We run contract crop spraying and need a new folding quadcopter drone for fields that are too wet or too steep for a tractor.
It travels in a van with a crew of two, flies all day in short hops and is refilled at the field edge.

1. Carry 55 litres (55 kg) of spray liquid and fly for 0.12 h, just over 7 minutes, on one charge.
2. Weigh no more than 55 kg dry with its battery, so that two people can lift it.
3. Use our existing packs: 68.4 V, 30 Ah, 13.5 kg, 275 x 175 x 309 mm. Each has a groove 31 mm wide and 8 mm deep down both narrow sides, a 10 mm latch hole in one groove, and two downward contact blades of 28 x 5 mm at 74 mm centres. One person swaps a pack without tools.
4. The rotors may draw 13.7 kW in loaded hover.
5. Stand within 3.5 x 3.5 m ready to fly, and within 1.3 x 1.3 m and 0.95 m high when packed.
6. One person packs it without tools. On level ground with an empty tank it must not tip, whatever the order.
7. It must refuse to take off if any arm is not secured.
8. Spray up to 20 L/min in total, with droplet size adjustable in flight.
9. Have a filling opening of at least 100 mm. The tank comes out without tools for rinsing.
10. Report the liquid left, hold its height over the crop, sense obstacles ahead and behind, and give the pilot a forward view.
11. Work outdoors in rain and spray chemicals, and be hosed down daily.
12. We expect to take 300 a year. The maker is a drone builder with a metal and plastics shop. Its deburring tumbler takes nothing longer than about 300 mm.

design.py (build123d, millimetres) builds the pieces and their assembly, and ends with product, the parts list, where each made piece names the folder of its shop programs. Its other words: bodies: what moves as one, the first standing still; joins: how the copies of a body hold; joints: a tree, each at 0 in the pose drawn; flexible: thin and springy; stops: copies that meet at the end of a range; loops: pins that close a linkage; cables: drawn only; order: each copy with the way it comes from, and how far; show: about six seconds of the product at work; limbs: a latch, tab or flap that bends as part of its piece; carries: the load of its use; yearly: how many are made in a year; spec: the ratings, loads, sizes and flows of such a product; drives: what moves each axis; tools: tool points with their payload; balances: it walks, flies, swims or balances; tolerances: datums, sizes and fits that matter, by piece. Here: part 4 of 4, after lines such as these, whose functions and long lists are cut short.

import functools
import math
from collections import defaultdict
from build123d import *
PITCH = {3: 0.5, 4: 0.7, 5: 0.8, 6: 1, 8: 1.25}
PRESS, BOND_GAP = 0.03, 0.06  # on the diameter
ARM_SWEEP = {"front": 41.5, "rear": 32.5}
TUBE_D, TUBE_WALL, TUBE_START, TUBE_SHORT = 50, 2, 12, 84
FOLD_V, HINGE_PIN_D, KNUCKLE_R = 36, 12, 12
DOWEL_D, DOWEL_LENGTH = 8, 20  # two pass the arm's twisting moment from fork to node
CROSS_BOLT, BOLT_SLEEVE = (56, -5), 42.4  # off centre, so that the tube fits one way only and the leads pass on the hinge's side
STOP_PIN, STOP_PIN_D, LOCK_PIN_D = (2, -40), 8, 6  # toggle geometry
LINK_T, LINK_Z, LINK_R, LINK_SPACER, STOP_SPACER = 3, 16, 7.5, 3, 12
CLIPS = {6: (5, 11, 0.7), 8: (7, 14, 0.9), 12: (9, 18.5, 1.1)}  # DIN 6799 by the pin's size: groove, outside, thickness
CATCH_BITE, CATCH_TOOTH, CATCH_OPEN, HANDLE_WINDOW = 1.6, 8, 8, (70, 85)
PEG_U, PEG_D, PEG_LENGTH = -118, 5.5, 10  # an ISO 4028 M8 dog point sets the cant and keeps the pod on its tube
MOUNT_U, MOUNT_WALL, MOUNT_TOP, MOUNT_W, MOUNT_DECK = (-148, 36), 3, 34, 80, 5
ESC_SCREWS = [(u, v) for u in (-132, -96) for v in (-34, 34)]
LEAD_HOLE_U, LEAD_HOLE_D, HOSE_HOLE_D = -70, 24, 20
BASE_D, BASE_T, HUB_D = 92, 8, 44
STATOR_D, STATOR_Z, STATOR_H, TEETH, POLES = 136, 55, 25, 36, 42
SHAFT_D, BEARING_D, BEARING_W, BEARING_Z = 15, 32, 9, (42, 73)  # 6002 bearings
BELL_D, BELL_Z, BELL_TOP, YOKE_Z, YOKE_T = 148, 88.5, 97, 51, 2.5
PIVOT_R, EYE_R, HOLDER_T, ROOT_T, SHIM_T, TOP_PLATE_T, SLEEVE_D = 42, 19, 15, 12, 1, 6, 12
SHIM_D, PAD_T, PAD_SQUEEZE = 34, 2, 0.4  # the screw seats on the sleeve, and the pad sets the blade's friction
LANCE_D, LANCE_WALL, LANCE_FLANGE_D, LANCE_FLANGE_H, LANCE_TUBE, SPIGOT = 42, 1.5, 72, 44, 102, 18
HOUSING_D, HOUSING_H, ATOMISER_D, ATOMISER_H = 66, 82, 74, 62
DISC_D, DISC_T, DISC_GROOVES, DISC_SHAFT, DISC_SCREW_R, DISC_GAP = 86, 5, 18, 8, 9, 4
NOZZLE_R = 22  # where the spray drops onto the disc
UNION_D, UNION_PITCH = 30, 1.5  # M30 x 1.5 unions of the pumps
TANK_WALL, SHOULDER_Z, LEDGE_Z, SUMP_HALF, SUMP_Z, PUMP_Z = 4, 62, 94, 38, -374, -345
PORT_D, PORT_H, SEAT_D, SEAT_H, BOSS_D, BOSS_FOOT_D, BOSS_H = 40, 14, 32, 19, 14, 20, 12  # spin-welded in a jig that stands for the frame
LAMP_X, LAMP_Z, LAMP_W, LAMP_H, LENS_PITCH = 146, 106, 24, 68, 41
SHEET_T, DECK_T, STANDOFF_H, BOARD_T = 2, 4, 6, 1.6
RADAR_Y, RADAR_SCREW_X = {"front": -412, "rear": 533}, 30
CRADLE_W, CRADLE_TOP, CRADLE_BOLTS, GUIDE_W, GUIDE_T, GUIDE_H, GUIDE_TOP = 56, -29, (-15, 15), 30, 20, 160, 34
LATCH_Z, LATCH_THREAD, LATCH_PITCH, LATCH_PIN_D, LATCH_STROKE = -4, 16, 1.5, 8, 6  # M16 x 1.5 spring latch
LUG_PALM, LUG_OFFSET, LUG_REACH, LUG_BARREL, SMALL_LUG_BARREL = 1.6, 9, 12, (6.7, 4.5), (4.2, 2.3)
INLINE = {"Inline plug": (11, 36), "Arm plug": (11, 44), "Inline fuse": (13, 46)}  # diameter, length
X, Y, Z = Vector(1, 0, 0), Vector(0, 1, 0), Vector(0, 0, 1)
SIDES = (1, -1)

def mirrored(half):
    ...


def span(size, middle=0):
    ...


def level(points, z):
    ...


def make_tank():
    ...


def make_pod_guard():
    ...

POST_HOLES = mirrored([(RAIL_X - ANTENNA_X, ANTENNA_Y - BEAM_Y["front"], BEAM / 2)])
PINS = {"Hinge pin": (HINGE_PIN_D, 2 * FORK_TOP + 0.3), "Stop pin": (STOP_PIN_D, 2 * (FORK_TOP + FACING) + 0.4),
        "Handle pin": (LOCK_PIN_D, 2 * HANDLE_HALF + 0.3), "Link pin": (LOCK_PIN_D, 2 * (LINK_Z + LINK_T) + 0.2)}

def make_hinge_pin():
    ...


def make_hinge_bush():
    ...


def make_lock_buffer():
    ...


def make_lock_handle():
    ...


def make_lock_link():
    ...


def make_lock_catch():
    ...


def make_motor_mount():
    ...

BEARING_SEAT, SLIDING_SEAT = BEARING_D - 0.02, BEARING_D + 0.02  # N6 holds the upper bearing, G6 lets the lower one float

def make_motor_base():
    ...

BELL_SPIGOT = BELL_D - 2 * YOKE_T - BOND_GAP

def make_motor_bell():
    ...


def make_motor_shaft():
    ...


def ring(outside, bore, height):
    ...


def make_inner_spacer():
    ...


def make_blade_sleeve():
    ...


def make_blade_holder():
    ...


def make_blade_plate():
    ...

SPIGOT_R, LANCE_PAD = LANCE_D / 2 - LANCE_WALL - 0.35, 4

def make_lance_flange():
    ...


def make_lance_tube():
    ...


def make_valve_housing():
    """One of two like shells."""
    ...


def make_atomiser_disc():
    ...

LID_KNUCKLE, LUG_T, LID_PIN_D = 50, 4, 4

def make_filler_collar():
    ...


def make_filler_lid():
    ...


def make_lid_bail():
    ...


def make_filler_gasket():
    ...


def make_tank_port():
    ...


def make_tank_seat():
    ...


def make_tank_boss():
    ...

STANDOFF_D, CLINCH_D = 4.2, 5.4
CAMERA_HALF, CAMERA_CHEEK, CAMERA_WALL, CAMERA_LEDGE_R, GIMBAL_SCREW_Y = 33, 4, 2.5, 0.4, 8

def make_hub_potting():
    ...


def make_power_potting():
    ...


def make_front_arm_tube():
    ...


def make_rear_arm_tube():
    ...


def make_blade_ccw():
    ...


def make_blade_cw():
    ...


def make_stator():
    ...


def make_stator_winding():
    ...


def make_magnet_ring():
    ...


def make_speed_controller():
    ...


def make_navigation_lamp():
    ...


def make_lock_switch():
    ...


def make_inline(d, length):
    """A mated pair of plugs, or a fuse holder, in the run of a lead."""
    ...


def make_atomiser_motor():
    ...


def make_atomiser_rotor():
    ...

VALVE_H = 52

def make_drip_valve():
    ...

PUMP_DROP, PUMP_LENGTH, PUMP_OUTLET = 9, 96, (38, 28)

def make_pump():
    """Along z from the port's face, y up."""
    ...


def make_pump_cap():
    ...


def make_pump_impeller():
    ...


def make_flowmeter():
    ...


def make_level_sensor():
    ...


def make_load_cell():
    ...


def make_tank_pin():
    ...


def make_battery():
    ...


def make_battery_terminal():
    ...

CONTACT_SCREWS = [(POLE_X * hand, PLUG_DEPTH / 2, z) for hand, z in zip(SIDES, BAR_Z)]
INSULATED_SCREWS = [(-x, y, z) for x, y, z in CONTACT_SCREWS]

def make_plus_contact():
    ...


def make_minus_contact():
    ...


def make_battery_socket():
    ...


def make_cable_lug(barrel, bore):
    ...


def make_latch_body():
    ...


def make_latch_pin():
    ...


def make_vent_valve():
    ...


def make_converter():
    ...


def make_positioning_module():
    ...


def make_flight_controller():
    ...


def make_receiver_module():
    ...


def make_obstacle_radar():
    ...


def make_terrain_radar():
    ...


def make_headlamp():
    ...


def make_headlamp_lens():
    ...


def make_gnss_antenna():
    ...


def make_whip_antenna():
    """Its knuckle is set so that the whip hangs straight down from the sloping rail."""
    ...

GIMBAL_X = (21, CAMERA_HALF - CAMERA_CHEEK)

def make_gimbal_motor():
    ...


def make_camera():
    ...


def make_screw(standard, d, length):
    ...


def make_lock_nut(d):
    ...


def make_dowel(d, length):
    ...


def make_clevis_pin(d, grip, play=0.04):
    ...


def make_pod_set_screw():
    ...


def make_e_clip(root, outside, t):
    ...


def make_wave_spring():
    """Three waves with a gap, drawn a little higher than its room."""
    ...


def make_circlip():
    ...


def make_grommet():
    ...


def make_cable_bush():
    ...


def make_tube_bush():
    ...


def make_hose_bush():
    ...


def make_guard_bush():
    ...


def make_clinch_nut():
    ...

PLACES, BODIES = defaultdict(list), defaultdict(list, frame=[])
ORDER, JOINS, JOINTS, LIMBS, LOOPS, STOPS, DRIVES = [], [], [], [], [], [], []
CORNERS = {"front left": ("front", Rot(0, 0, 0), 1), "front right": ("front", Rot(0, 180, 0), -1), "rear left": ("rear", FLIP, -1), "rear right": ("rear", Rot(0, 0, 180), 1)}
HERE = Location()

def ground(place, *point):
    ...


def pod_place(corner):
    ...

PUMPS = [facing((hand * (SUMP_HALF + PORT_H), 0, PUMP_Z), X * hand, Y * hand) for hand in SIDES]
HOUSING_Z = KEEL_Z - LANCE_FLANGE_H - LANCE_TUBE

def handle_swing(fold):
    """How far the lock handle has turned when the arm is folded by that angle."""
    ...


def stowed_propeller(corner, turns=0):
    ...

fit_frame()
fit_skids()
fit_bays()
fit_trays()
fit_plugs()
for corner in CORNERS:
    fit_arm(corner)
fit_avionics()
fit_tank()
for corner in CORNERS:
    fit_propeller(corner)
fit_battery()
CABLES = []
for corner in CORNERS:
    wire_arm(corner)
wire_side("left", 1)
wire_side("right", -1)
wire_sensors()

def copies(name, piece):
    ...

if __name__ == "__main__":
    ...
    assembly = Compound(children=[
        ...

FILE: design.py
        *copies("Hinge pin", make_hinge_pin()),  # Hinge pin
        *copies("Hinge bush", make_hinge_bush()),  # Hinge bush
        *copies("Lock buffer", make_lock_buffer()),  # Lock buffer
        *copies("Lock handle", make_lock_handle()),  # Lock handle
        *copies("Lock link", make_lock_link()),  # Lock link
        *copies("Lock catch", make_lock_catch()),  # Lock catch
        *copies("Motor mount", make_motor_mount()),  # Motor mount
        *copies("Motor base", make_motor_base()),  # Motor base
        *copies("Motor bell", make_motor_bell()),  # Motor bell
        *copies("Motor shaft", make_motor_shaft()),  # Motor shaft
        *copies("Inner spacer", make_inner_spacer()),  # Inner spacer
        *copies("Pod guard", make_pod_guard()),  # Pod guard
        *copies("Blade holder", make_blade_holder()),  # Blade holder
        *copies("Blade plate", make_blade_plate()),  # Blade plate
        *copies("Blade sleeve", make_blade_sleeve()),  # Blade sleeve
        *copies("Lance flange", make_lance_flange()),  # Lance flange
        *copies("Lance tube", make_lance_tube()),  # Lance tube
        *copies("Valve housing", make_valve_housing()),  # Valve housing
        *copies("Atomiser disc", make_atomiser_disc()),  # Atomiser disc
        *copies("Tank", make_tank()),  # Tank
        *copies("Tank port", make_tank_port()),  # Tank port
        *copies("Tank seat", make_tank_seat()),  # Tank seat
        *copies("Tank boss", make_tank_boss()),  # Tank boss
        *copies("Filler collar", make_filler_collar()),  # Filler collar
        *copies("Filler lid", make_filler_lid()),  # Filler lid
        *copies("Filler gasket", make_filler_gasket()),  # Filler gasket
        *copies("Lid bail", make_lid_bail()),  # Lid bail
        *copies("Front arm tube", make_front_arm_tube()),  # Front arm tube
        *copies("Rear arm tube", make_rear_arm_tube()),  # Rear arm tube
        *copies("Stator", make_stator()),  # Stator
        *copies("Stator winding", make_stator_winding()),  # Stator winding
        *copies("Magnet ring", make_magnet_ring()),  # Magnet ring
        *copies("Speed controller", make_speed_controller()),  # Speed controller
        *copies("Blade CW", make_blade_cw()),  # Blade CW
        *copies("Blade CCW", make_blade_ccw()),  # Blade CCW
        *copies("Navigation lamp", make_navigation_lamp()),  # Navigation lamp
        *copies("Lock switch", make_lock_switch()),  # Lock switch
        *copies("Atomiser motor", make_atomiser_motor()),  # Atomiser motor
        *copies("Atomiser rotor", make_atomiser_rotor()),  # Atomiser rotor
        *copies("Drip valve", make_drip_valve()),  # Drip valve
        *copies("Pump", make_pump()),  # Pump
        *copies("Pump cap", make_pump_cap()),  # Pump cap
        *copies("Pump impeller", make_pump_impeller()),  # Pump impeller
        *copies("Flowmeter", make_flowmeter()),  # Flowmeter
        *copies("Level sensor", make_level_sensor()),  # Level sensor
        *copies("Load cell", make_load_cell()),  # Load cell
        *copies("Tank pin", make_tank_pin()),  # Tank pin
        *copies("Battery", make_battery()),  # Battery
        *copies("Battery terminal", make_battery_terminal()),  # Battery terminal
        *copies("Battery socket", make_battery_socket()),  # Battery socket
        *copies("Plus contact", make_plus_contact()),  # Plus contact
        *copies("Minus contact", make_minus_contact()),  # Minus contact
        *copies("Cable lug", make_cable_lug(*LUG_BARREL)),  # Cable lug
        *copies("Small cable lug", make_cable_lug(*SMALL_LUG_BARREL)),  # Small cable lug
        *copies("Inline plug", make_inline(*INLINE["Inline plug"])),  # Inline plug
        *copies("Arm plug", make_inline(*INLINE["Arm plug"])),  # Arm plug
        *copies("Inline fuse", make_inline(*INLINE["Inline fuse"])),  # Inline fuse
        *copies("Hub potting", make_hub_potting()),  # Hub potting
        *copies("Power potting", make_power_potting()),  # Power potting
        *copies("Latch body", make_latch_body()),  # Latch body
        *copies("Latch pin", make_latch_pin()),  # Latch pin
        *copies("Vent valve", make_vent_valve()),  # Vent valve
        *copies("Converter", make_converter()),  # Converter
        *copies("Positioning module", make_positioning_module()),  # Positioning module
        *copies("Flight controller", make_flight_controller()),  # Flight controller
        *copies("Receiver module", make_receiver_module()),  # Receiver module
        *copies("Obstacle radar", make_obstacle_radar()),  # Obstacle radar
        *copies("Terrain radar", make_terrain_radar()),  # Terrain radar
        *copies("Headlamp", make_headlamp()),  # Headlamp
        *copies("Headlamp lens", make_headlamp_lens()),  # Headlamp lens
        *copies("GNSS antenna", make_gnss_antenna()),  # GNSS antenna
        *copies("Whip antenna", make_whip_antenna()),  # Whip antenna
        *copies("Gimbal motor", make_gimbal_motor()),  # Gimbal motor
        *copies("Camera", make_camera()),  # Camera
        *copies("Bearing outer ring", ring(BEARING_D, 20.5, BEARING_W)),  # Bearing outer ring
        *copies("Bearing inner ring", ring(20.4, SHAFT_D, BEARING_W)),  # Bearing inner ring
        *copies("Wave spring", make_wave_spring()),  # Wave spring
        *copies("Shaft washer", ring(20, 6.4, 2)),  # Shaft washer
        *copies("Blade washer", ring(SHIM_D, SLEEVE_D + 0.2, SHIM_T)),  # Blade washer
        *copies("Blade pad", ring(SHIM_D, SLEEVE_D + 2, PAD_T)),  # Blade pad
        *copies("Guard bush", make_guard_bush()),  # Guard bush
        *copies("Cable bush", make_cable_bush()),  # Cable bush
        *copies("Hose bush", make_hose_bush()),  # Hose bush
        *copies("Tube bush", make_tube_bush()),  # Tube bush
        *copies("Lead liner", ring(LEAD_HOLE_D + 0.4, LEAD_HOLE_D - 4, 14)),  # Lead liner
        *copies("Bolt sleeve", ring(8, 5.1, BOLT_SLEEVE)),  # Bolt sleeve
        *copies("Link spacer", ring(12, LOCK_PIN_D + 0.2, LINK_SPACER)),  # Link spacer
        *copies("Stop spacer", ring(12, STOP_PIN_D + 0.2, STOP_SPACER)),  # Stop spacer
        *copies("Fork dowel", make_dowel(DOWEL_D, DOWEL_LENGTH)),  # Fork dowel
        *copies("Stop pin", make_clevis_pin(*PINS["Stop pin"])),  # Stop pin
        *copies("Handle pin", make_clevis_pin(*PINS["Handle pin"])),  # Handle pin
        *copies("Link pin", make_clevis_pin(*PINS["Link pin"], play=0)),  # Link pin
        *copies("Lid pin", make_dowel(LID_PIN_D, 60)),  # Lid pin
        *copies("Circlip", make_circlip()),  # Circlip
        *copies("Grommet", make_grommet()),  # Grommet
        *copies("E-clip 5", make_e_clip(*CLIPS[LOCK_PIN_D])),  # E-clip 5
        *copies("E-clip 7", make_e_clip(*CLIPS[STOP_PIN_D])),  # E-clip 7
        *copies("E-clip 9", make_e_clip(*CLIPS[HINGE_PIN_D])),  # E-clip 9
        *copies("Clinch nut M4", make_clinch_nut()),  # Clinch nut M4
        *copies("Standoff", ring(STANDOFF_D, 3, STANDOFF_H)),  # Standoff
        *copies("Lock nut M4", make_lock_nut(4)),  # Lock nut M4
        *copies("Lock nut M5", make_lock_nut(5)),  # Lock nut M5
        *copies("Pod set screw", make_pod_set_screw()),  # Pod set screw
        *copies("Cap screw M3x30", make_screw("ISO4762", 3, 30)),  # Cap screw M3x30
        *copies("Cap screw M4x55", make_screw("ISO4762", 4, 55)),  # Cap screw M4x55
        *copies("Cap screw M5x12", make_screw("ISO4762", 5, 12)),  # Cap screw M5x12
        *copies("Cap screw M5x14", make_screw("ISO4762", 5, 14)),  # Cap screw M5x14
        *copies("Cap screw M5x20", make_screw("ISO4762", 5, 20)),  # Cap screw M5x20
        *copies("Cap screw M5x25", make_screw("ISO4762", 5, 25)),  # Cap screw M5x25
        *copies("Cap screw M5x65", make_screw("ISO4762", 5, 65)),  # Cap screw M5x65
        *copies("Cap screw M8x35", make_screw("ISO4762", 8, 35)),  # Cap screw M8x35
        *copies("Cap screw M8x55", make_screw("ISO4762", 8, 55)),  # Cap screw M8x55
        *copies("Button screw M3x6", make_screw("ISO7380", 3, 6)),  # Button screw M3x6
        *copies("Button screw M3x10", make_screw("ISO7380", 3, 10)),  # Button screw M3x10
        *copies("Button screw M3x16", make_screw("ISO7380", 3, 16)),  # Button screw M3x16
        *copies("Button screw M4x10", make_screw("ISO7380", 4, 10)),  # Button screw M4x10
        *copies("Button screw M4x14", make_screw("ISO7380", 4, 14)),  # Button screw M4x14
        *copies("Button screw M4x35", make_screw("ISO7380", 4, 35)),  # Button screw M4x35
        *copies("Button screw M5x6", make_screw("ISO7380", 5, 6)),  # Button screw M5x6
        *copies("Button screw M5x10", make_screw("ISO7380", 5, 10)),  # Button screw M5x10
        *copies("Button screw M5x16", make_screw("ISO7380", 5, 16)),  # Button screw M5x16
        *copies("Button screw M5x40", make_screw("ISO7380", 5, 40)),  # Button screw M5x40
        *copies("Button screw M5x45", make_screw("ISO7380", 5, 45)),  # Button screw M5x45
        *copies("Button screw M5x50", make_screw("ISO7380", 5, 50)),  # Button screw M5x50
        *copies("Button screw M6x12", make_screw("ISO7380", 6, 12)),  # Button screw M6x12
        *copies("Button screw M6x16", make_screw("ISO7380", 6, 16)),  # Button screw M6x16
        *copies("Tapping screw 4.2x13", make_screw("TAPPING", 4.2, 13)),  # Tapping screw 4.2x13
    ])


def tapped(d, points, way, depth, male=False, pitch=None):
    return [{"male": male, "d": d, "pitch": pitch or PITCH[d], "from": list(p), "to": list(Vector(p) + way * depth)} for p in points]


def unit(name, grams, finish="black plastic", **more):
    return {"bought": name, "grams": grams, "finish": finish, **more}


def screw(size):
    # Those without a lock nut come with a patch of threadlocker
    return {"bought": size, "material": "stainless steel A2", "finish": "stainless steel"}


def held(*fits):
    """Fits as (radius, z, tolerance)."""
    return {"general": "ISO 2768-mK", "features": [{"at": [radius, 0, z], "size": size, "ra": 0.8} for radius, z, size in fits]}


def flow(place, inlet, outlet, bar, bore):
    return {"of": "water", "bar": bar, "in": ground(place, *inlet), "out": ground(place, *outlet), "bore": bore}


PACK = "smart lithium battery 18S 68.4 V 30 Ah, with switch, fuse, protection (BMS), thermistor and CAN contacts"
CONNECTOR = "blade connector for 28 x 5 blades, 400 A, 650 A for 30 s, with signal contacts"
MOTOR_KIT = "frameless outer-rotor brushless motor 136 x 25, 36N42P, 45 rpm/V, 68 V 3500 W, with a thermistor in the winding"
ATOMISER = "liquid-cooled brushless atomiser motor with driver, 68 V 350 W"
PUMP = "impeller pump with brushless motor, driver, strainer and sealed union, 68 V 150 W, 12 L/min"
HEADLAMP = "twin LED headlamp 12 V 6 W"
POTTING = "two-part soft polyurethane potting resin, UL94 V0"
PLUNGER = "stainless spring latch with a keyed, bevelled pin and a pull knob, M16 x 1.5, pin 8 x 6"
BLADE = "56 x 20 inch folding propeller blade of carbon-filled nylon, sold in balanced pairs"
GIMBAL = "1080p camera on a one-axis gimbal motor with encoder, 12 V 4 W"
ROTORS = [f"{corner} rotor" for corner in CORNERS]
SPRAYERS = ["left pump", "right pump", "rear left atomiser", "rear right atomiser"]
SHOW_TURNS = 5

product = {
    "name": "Agricultural spraying quadcopter drone",
    "yearly": 300,
    "pieces": {
        "Cross beam": {"folder": "cross_beam", "material": "aluminium 6063-T6", "finish": "black anodised"},
        "Side rail": {"folder": "side_rail", "material": "aluminium 6061-T6", "finish": "black anodised"},
        "Rail sleeve": {"folder": "rail_sleeve", "material": "aluminium 6061-T6", "finish": "aluminium"},
        "Front node": {"folder": "front_node", "material": "aluminium 6061-T6", "finish": "black anodised", "threads": tapped(6, POST_HOLES, -Z, 11)},
        "Rear node": {"folder": "rear_node", "material": "aluminium 6061-T6", "finish": "black anodised"},
        "Front fork": {"folder": "front_fork", "material": "aluminium 6061-T6", "finish": "black anodised"},
        "Rear fork": {"folder": "rear_fork", "material": "aluminium 6061-T6", "finish": "black anodised"},
        "Left skid": {"folder": "left_skid", "material": "aluminium 6061-T6", "finish": "black paint"},
        "Right skid": {"folder": "right_skid", "material": "aluminium 6061-T6", "finish": "black paint"},
        "Foot": {"folder": "foot", "material": "rubber EPDM", "finish": "black rubber"},
        "Front brace": {"folder": "front_brace", "material": "aluminium 6061-T6", "finish": "black anodised"},
        "Rear brace": {"folder": "rear_brace", "material": "aluminium 6061-T6", "finish": "black anodised"},
        "Brace clamp": {"folder": "brace_clamp", "material": "PA6-GF30", "finish": "black plastic"},
        "Brace clamp cap": {"folder": "brace_clamp_cap", "material": "PA6-GF30", "finish": "black plastic"},
        "Arm rest": {"folder": "arm_rest", "material": "TPU", "finish": "black plastic"},  # 70 Shore D
        "Cable duct": {"folder": "cable_duct", "material": "PVC", "finish": "black plastic"},
        "Cell bracket": {"folder": "cell_bracket", "material": "stainless steel 304", "finish": "black paint"},
        "Battery cradle": {"folder": "battery_cradle", "material": "aluminium 5052-H32", "finish": "black anodised"},
        "Battery guide": {"folder": "battery_guide", "material": "acetal (POM)", "finish": "black plastic"},
        "Front tray": {"folder": "front_tray", "material": "aluminium 5052-H32", "finish": "black anodised"},
        "Rear tray": {"folder": "rear_tray", "material": "aluminium 5052-H32", "finish": "black anodised"},
        "Avionics deck": {"folder": "avionics_deck", "material": "aluminium 6061-T6", "finish": "black anodised"},
        "Hub board": {"folder": "hub_board", "material": "FR4"},
        "Power board": {"folder": "power_board", "material": "FR4"},
        "Board tub": {"folder": "board_tub", "material": "PC-ABS V0", "finish": "black plastic"},
        "Bus bar": {"folder": "bus_bar", "material": "copper", "finish": "#e8742a paint"},
        "Bar boot": {"folder": "bar_boot", "material": "silicone", "finish": "black rubber"},
        "Camera mount": {"folder": "camera_mount", "material": "PA6-GF30", "finish": "black plastic"},
        "Antenna post": {"folder": "antenna_post", "material": "aluminium 6061-T6", "finish": "black anodised", "threads": tapped(6, [(0, 0, -2)], -Z, 8, male=True)},
        "Nose cover": {"folder": "nose_cover", "material": "ASA", "finish": "#2b9fe6 plastic"},
        "Tail cover": {"folder": "tail_cover", "material": "ASA", "finish": "#2b9fe6 plastic"},
        "Antenna cap": {"folder": "antenna_cap", "material": "ASA", "finish": "#2b9fe6 plastic"},
        "Arm socket": {"folder": "arm_socket", "material": "aluminium 6061-T6", "finish": "black anodised"},
        "Hinge pin": {"folder": "hinge_pin", "material": "stainless steel 420", "finish": "stainless steel"},
        "Hinge bush": {"folder": "hinge_bush", "material": "phosphor bronze", "finish": "bronze"},
        "Lock buffer": {"folder": "lock_buffer", "material": "TPU", "finish": "black rubber"},  # 95 Shore A
        "Lock handle": {"folder": "lock_handle", "material": "aluminium 5052-H32", "finish": "black anodised"},
        "Lock link": {"folder": "lock_link", "material": "stainless steel 304", "finish": "black paint"},
        "Lock catch": {"folder": "lock_catch", "material": "stainless spring steel 301", "finish": "stainless steel", "flexible": True},
        "Motor mount": {"folder": "motor_mount", "material": "aluminium 6061-T6", "finish": "black anodised"},
        "Motor base": {"folder": "motor_base", "material": "aluminium 6061-T6", "finish": "black anodised"},
        "Motor bell": {"folder": "motor_bell", "material": "aluminium 6061-T6", "finish": "black anodised"},
        "Motor shaft": {"folder": "motor_shaft", "material": "stainless steel 303", "finish": "stainless steel"},
        "Inner spacer": {"folder": "inner_spacer", "material": "stainless steel 303", "finish": "stainless steel"},
        "Pod guard": {"folder": "pod_guard", "material": "foam", "finish": "#26282b plastic"},  # expanded polypropylene
        "Blade holder": {"folder": "blade_holder", "material": "aluminium 7075-T6", "finish": "black anodised"},
        "Blade plate": {"folder": "blade_plate", "material": "aluminium 6061-T6", "finish": "black anodised"},
        "Blade sleeve": {"folder": "blade_sleeve", "material": "stainless steel 303", "finish": "stainless steel"},
        "Lance flange": {"folder": "lance_flange", "material": "PA6-GF30", "finish": "black plastic"},
        "Lance tube": {"folder": "lance_tube", "material": "aluminium 6061-T6", "finish": "black anodised"},
        "Valve housing": {"folder": "valve_housing", "material": "PA6-GF30", "finish": "black plastic"},
        "Atomiser disc": {"folder": "atomiser_disc", "material": "acetal (POM)", "finish": "black plastic"},
        "Tank": {"folder": "tank", "material": "HDPE", "finish": "#efece4 plastic"},
        "Tank port": {"folder": "tank_port", "material": "HDPE", "finish": "black plastic"},
        "Tank seat": {"folder": "tank_seat", "material": "HDPE", "finish": "#efece4 plastic"},
        "Tank boss": {"folder": "tank_boss", "material": "HDPE", "finish": "#efece4 plastic"},
        "Filler collar": {"folder": "filler_collar", "material": "HDPE", "finish": "black plastic"},
        "Filler lid": {"folder": "filler_lid", "material": "PA6-GF30", "finish": "black plastic"},
        "Filler gasket": {"folder": "filler_gasket", "material": "foam", "finish": "black rubber"},  # closed-cell EPDM sponge, the softest (ASTM D1056 2A0), drawn at its free height
        "Lid bail": {"folder": "lid_bail", "material": "stainless spring steel 301", "finish": "stainless steel"},
        "Front arm tube": unit("carbon fibre tube 50 x 46, cut and drilled", 325, "#17181a plastic", material="carbon fibre"),
        "Rear arm tube": unit("carbon fibre tube 50 x 46, cut shorter and drilled", 280, "#17181a plastic", material="carbon fibre"),
        "Stator": unit(MOTOR_KIT, 720, "steel"),
        "Stator winding": unit(MOTOR_KIT, 430, "copper"),
        "Magnet ring": unit(MOTOR_KIT, 500, "black paint"),
        "Speed controller": unit("sensorless FOC speed controller (ESC) 18S 80 V, 60 A, 200 A peak, CAN, input for a motor thermistor, IP67", 380, threads=tapped(5, level(ESC_SCREWS, MOUNT_TOP), Z, 9)),
        "Blade CW": unit(BLADE + ", clockwise", 345, "#55585c plastic"),
        "Blade CCW": unit(BLADE + ", anticlockwise", 345, "#55585c plastic"),
        "Navigation lamp": unit("LED navigation lamp 12 V 2 W", 30),
        "Lock switch": unit("inductive proximity switch in a flat metal case, flush, 3 mm range on steel, 12 V, NPN, IP67", 15, "blackened steel"),
        "Atomiser motor": unit(ATOMISER, 420, threads=tapped(10, [(0, 0, SPIGOT - 1)], -Z, 10, pitch=1) + [t for hand in SIDES for t in tapped(4, [(0, hand * SPIGOT_R, SPIGOT / 2)], -Y * hand, 9)]),
        "Atomiser rotor": unit(ATOMISER, 130, "steel", threads=tapped(3, mirrored([(DISC_SCREW_R, 0, -DISC_GAP)]), Z, 7)),
        "Drip valve": unit("anti-drip diaphragm check valve M10 x 1, 0.3 bar", 30, threads=tapped(10, [(0, 0, 0)], -Z, 9, male=True, pitch=1)),
        "Pump": unit(PUMP, 610, threads=tapped(UNION_D, [(0, 0, 0)], -Z, PORT_H - 2, male=True, pitch=UNION_PITCH)),
        "Pump cap": unit(PUMP, 2),
        "Pump impeller": unit(PUMP, 90, "white plastic"),
        "Flowmeter": unit("two-channel ultrasonic flowmeter 12 V 1 W, CAN", 150),
        "Level sensor": unit("capacitive liquid level sensor 12 V", 20),
        "Load cell": unit("digital load cell 100 kg with mushroom head and overload stop, 12 V, CAN", 70, "aluminium"),
        "Tank pin": unit("stainless ball lock pin 5 x 30 with push button", 16, "stainless steel"),
        "Battery": unit(PACK, 13470, "#4a4845 plastic"),
        "Battery terminal": unit(PACK, 15, "copper", material="copper"),
        "Battery socket": unit(CONNECTOR, 140, threads=tapped(6, INSULATED_SCREWS, -Y, 10)),
        "Plus contact": unit(CONNECTOR, 110, "copper", material="copper", threads=tapped(6, CONTACT_SCREWS[:1], -Y, 10)),
        "Minus contact": unit(CONNECTOR, 180, "copper", material="copper", threads=tapped(6, CONTACT_SCREWS[1:], -Y, 10)),
        "Cable lug": unit("right-angle crimp ring terminal M5, 10 mm2", 3, "tin", material="copper"),
        "Small cable lug": unit("right-angle crimp ring terminal M5, 2.5 mm2", 2, "tin", material="copper"),
        "Inline plug": unit("sealed inline plug and socket, IP67, 100 V 4 A", 8),
        "Arm plug": unit("sealed 7 mm bullet plug and socket, 150 A", 16),
        "Inline fuse": unit("sealed inline holder with a 6.3 x 32 ceramic fuse, 25 A 250 V DC, breaks 10 kA", 14),
        "Hub potting": unit(POTTING, 85, "black rubber", material="TPU"),
        "Power potting": unit(POTTING + ", thermally conductive", 100, "black rubber", material="TPU"),
        "Latch body": unit(PLUNGER, 20, "stainless steel", threads=tapped(LATCH_THREAD, [(0, 0, 0)], -Z, GUIDE_T, male=True, pitch=LATCH_PITCH)),
        "Latch pin": unit(PLUNGER, 14),
        "Vent valve": unit("snap-in air inlet check valve for a 10 hole, opens at 5 mbar", 1, "black rubber", material="rubber FKM"),
        "Converter": unit("potted DC-DC converter 43-160 V to 12 V 6 A", 80, "aluminium"),
        "Positioning module": unit("dual RTK GNSS and 4G module 12 V 4 W, IP67", 190),
        "Flight controller": unit("flight controller with IMU 12 V 3 W, IP67", 130),
        "Receiver module": unit("radio and video link receiver 12 V 6 W, IP67", 200),
        "Obstacle radar": unit("millimetre-wave obstacle radar 12 V 3 W, CAN", 130, threads=tapped(4, mirrored([(RADAR_SCREW_X, 0, 0)]), Z, 10)),
        "Terrain radar": unit("millimetre-wave terrain radar 12 V 2 W, CAN", 170, threads=tapped(4, mirrored([(RADAR_SCREW_X, 0, 0)]), Z, 10)),
        "Headlamp": unit(HEADLAMP, 25, threads=tapped(3, [(0, y, 0) for y in span(LENS_PITCH)], Z, 4.6)),
        "Headlamp lens": unit(HEADLAMP, 1, "white plastic"),
        "GNSS antenna": unit("helical RTK antenna", 20, threads=tapped(6, [(0, 0, 0)], -Z, 8, male=True)),
        "Whip antenna": unit("2.4 GHz whip antenna with knuckle", 18, threads=tapped(6, [(0, 0, 0)], Z, 12, male=True)),
        "Gimbal motor": unit(GIMBAL, 30, threads=tapped(3, [(GIMBAL_X[1], hand * GIMBAL_SCREW_Y, 0) for hand in SIDES], -X, 7)),
        "Camera": unit(GIMBAL, 70, "#4a4845 plastic"),
        "Bearing outer ring": {"bought": "BEARING 6002"},
        "Bearing inner ring": {"bought": "BEARING 6002"},
        "Wave spring": unit("wave spring washer for a 32 bearing bore, 90 N at 2 high", 0.8, "stainless steel", material="stainless spring steel 301", flexible=True),
        "Shaft washer": unit("stainless washer 6.4 x 20 x 2", 4, "steel"),
        "Blade washer": unit("PTFE friction washer 12.2 x 34 x 1", 1.7, "black plastic", material="PTFE"),
        "Blade pad": unit("silicone washer 14 x 34 x 2, 50 Shore A", 1.8, "black rubber", material="silicone"),
        "Guard bush": unit("nylon shoulder washer M5, 8 x 6, flange 18 x 1.5", 0.6, material="PA6"),
        "Cable bush": unit("ribbed EPDM sleeve grommet for a 28 bore", 2, "black rubber", material="rubber EPDM"),

        "Hose bush": unit("ribbed EPDM sleeve grommet for a 20 bore", 1, "black rubber", material="rubber EPDM"),
        "Tube bush": unit("ribbed EPDM sleeve grommet for a 46 bore", 6, "black rubber", material="rubber EPDM"),
        "Lead liner": unit("EPDM sleeve for a 24 bore, 14 long", 2.5, "black rubber", material="rubber EPDM"),
        "Bolt sleeve": unit("EPDM hose 5 x 8, cut to length", 1.5, "black rubber", material="rubber EPDM"),
        "Link spacer": unit("nylon spacer 6.2 x 12 x 3", 0.3, material="PA6"),
        "Stop spacer": unit("nylon spacer 8.2 x 12 x 12", 0.8, material="PA6"),
        "Fork dowel": {"bought": "ISO2338 8x20"},
        "Stop pin": unit("hardened stainless clevis pin with clip groove, 8 x 81.4", 35, "stainless steel", material="stainless steel 420"),
        "Handle pin": unit("hardened stainless clevis pin with clip groove, 6 x 25.5", 7, "stainless steel", material="stainless steel 420"),
        "Link pin": unit("hardened stainless clevis pin with clip groove, 6 h6 x 38.2", 10, "stainless steel", material="stainless steel 420"),
        "Lid pin": unit("stainless grooved pin ISO 8740 4 x 60", 6, "stainless steel", material="stainless steel 303"),
        "Circlip": unit("internal circlip DIN 472 32 x 1.2", 2.2, "steel"),
        "Grommet": unit("EPDM grommet for a 22 hole in 2 mm sheet", 1, "black rubber", material="rubber EPDM"),
        "E-clip 5": {"bought": "DIN6799 5"},
        "E-clip 7": {"bought": "DIN6799 7"},
        "E-clip 9": {"bought": "DIN6799 9"},
        "Clinch nut M4": {"bought": "CLINCH M4"},
        "Standoff": {"bought": "STANDOFF M3x6"},
        "Lock nut M4": {"bought": "ISO10511 M4"},
        "Lock nut M5": {"bought": "ISO7040 M5"},
        "Pod set screw": unit("stainless set screw with dog point ISO 4028 M8 x 10", 2.6, "stainless steel", material="stainless steel 304", threads=tapped(8, [(0, 0, 0)], Z, PEG_LENGTH - TUBE_WALL, male=True)),
        "Cap screw M3x30": screw("ISO4762 M3x30"),
        "Cap screw M4x55": screw("ISO4762 M4x55"),
        "Cap screw M5x12": screw("ISO4762 M5x12"),
        "Cap screw M5x14": screw("ISO4762 M5x14"),
        "Cap screw M5x20": screw("ISO4762 M5x20"),
        "Cap screw M5x25": screw("ISO4762 M5x25"),
        "Cap screw M5x65": screw("ISO4762 M5x65"),
        "Cap screw M8x35": screw("ISO4762 M8x35"),
        "Cap screw M8x55": screw("ISO4762 M8x55"),
        "Button screw M3x6": screw("ISO7380 M3x6"),
        "Button screw M3x10": screw("ISO7380 M3x10"),
        "Button screw M3x16": screw("ISO7380 M3x16"),
        "Button screw M4x10": screw("ISO7380 M4x10"),
        "Button screw M4x14": screw("ISO7380 M4x14"),
        "Button screw M4x35": screw("ISO7380 M4x35"),
        "Button screw M5x6": screw("ISO7380 M5x6"),
        "Button screw M5x10": screw("ISO7380 M5x10"),
        "Button screw M5x16": screw("ISO7380 M5x16"),
        "Button screw M5x40": screw("ISO7380 M5x40"),
        "Button screw M5x45": screw("ISO7380 M5x45"),
        "Button screw M5x50": screw("ISO7380 M5x50"),
        "Button screw M6x12": screw("ISO7380 M6x12"),
        "Button screw M6x16": screw("ISO7380 M6x16"),
        "Tapping screw 4.2x13": screw("TAPPING 4.2x13"),
    },
    "bodies": dict(BODIES),
    "joins": JOINS,
    "joints": JOINTS,
    "limbs": LIMBS,
    "loops": LOOPS,
    "stops": STOPS,
    "drives": DRIVES,
    "cables": CABLES,
    "order": ORDER,
    "tolerances": {"Motor base": held((BEARING_SEAT / 2, BEARING_Z[1] + 4, "JS6"), (SLIDING_SEAT / 2, BEARING_Z[0] + 4, "JS6"), ((HUB_D - BOND_GAP) / 2, STATOR_Z + 10, "js7")),
                   "Motor bell": held(((SHAFT_D - PRESS) / 2, BELL_Z, "JS6"), (BELL_SPIGOT / 2, BELL_Z - 4, "js7")), "Motor shaft": held((SHAFT_D / 2, BELL_Z, "js6"))},
    "balances": True,
    "tools": [{"on": "Tank-1", "at": ground(HERE, 0, 0, SUMP_Z), "payload_kg": 55}],
    "carries": [{"on": ["Tank-1"], "newtons": 540}],
    "show": [
        {"move": {"camera tilt": 60, **{rotor: 360 for rotor in ROTORS}}, "seconds": 1},
        {"move": {joint: 360 * SHOW_TURNS for joint in ROTORS + SPRAYERS}, "seconds": 2.5, "steady": True},
        {"move": {joint: angle for corner in CORNERS for joint, angle in stowed_propeller(corner, SHOW_TURNS).items()}, "seconds": 1},
        {"move": {f"{corner} catch": CATCH_OPEN for corner in CORNERS}, "seconds": 0.3},
        *({"move": {f"{end} {side} lock": math.floor(handle_swing(90 + ARM_SWEEP[end])) for side in ("left", "right")}, "seconds": 1} for end in ("rear", "front")),
    ],
    "spec": {"grams": 55000, "size": [None, None, 840], "volts": 68.4, "watts": 13700, "run_hours": 0.12, "use": "outdoor, wet",
             "flows": [*(flow(pump, (0, 0, 4 - PORT_H), (hand * (PUMP_OUTLET[0] - 2), -PUMP_DROP, PUMP_OUTLET[1]), 1.5, 6) for hand, pump in zip(SIDES, PUMPS)),
                       *(flow(pod_place(f"rear {side}") * Pos(0, 0, HOUSING_Z - HOUSING_H), (0, 0, SPIGOT + VALVE_H - 3), (NOZZLE_R, 0, 2 - ATOMISER_H), 1, 4) for side in ("left", "right"))]},
}
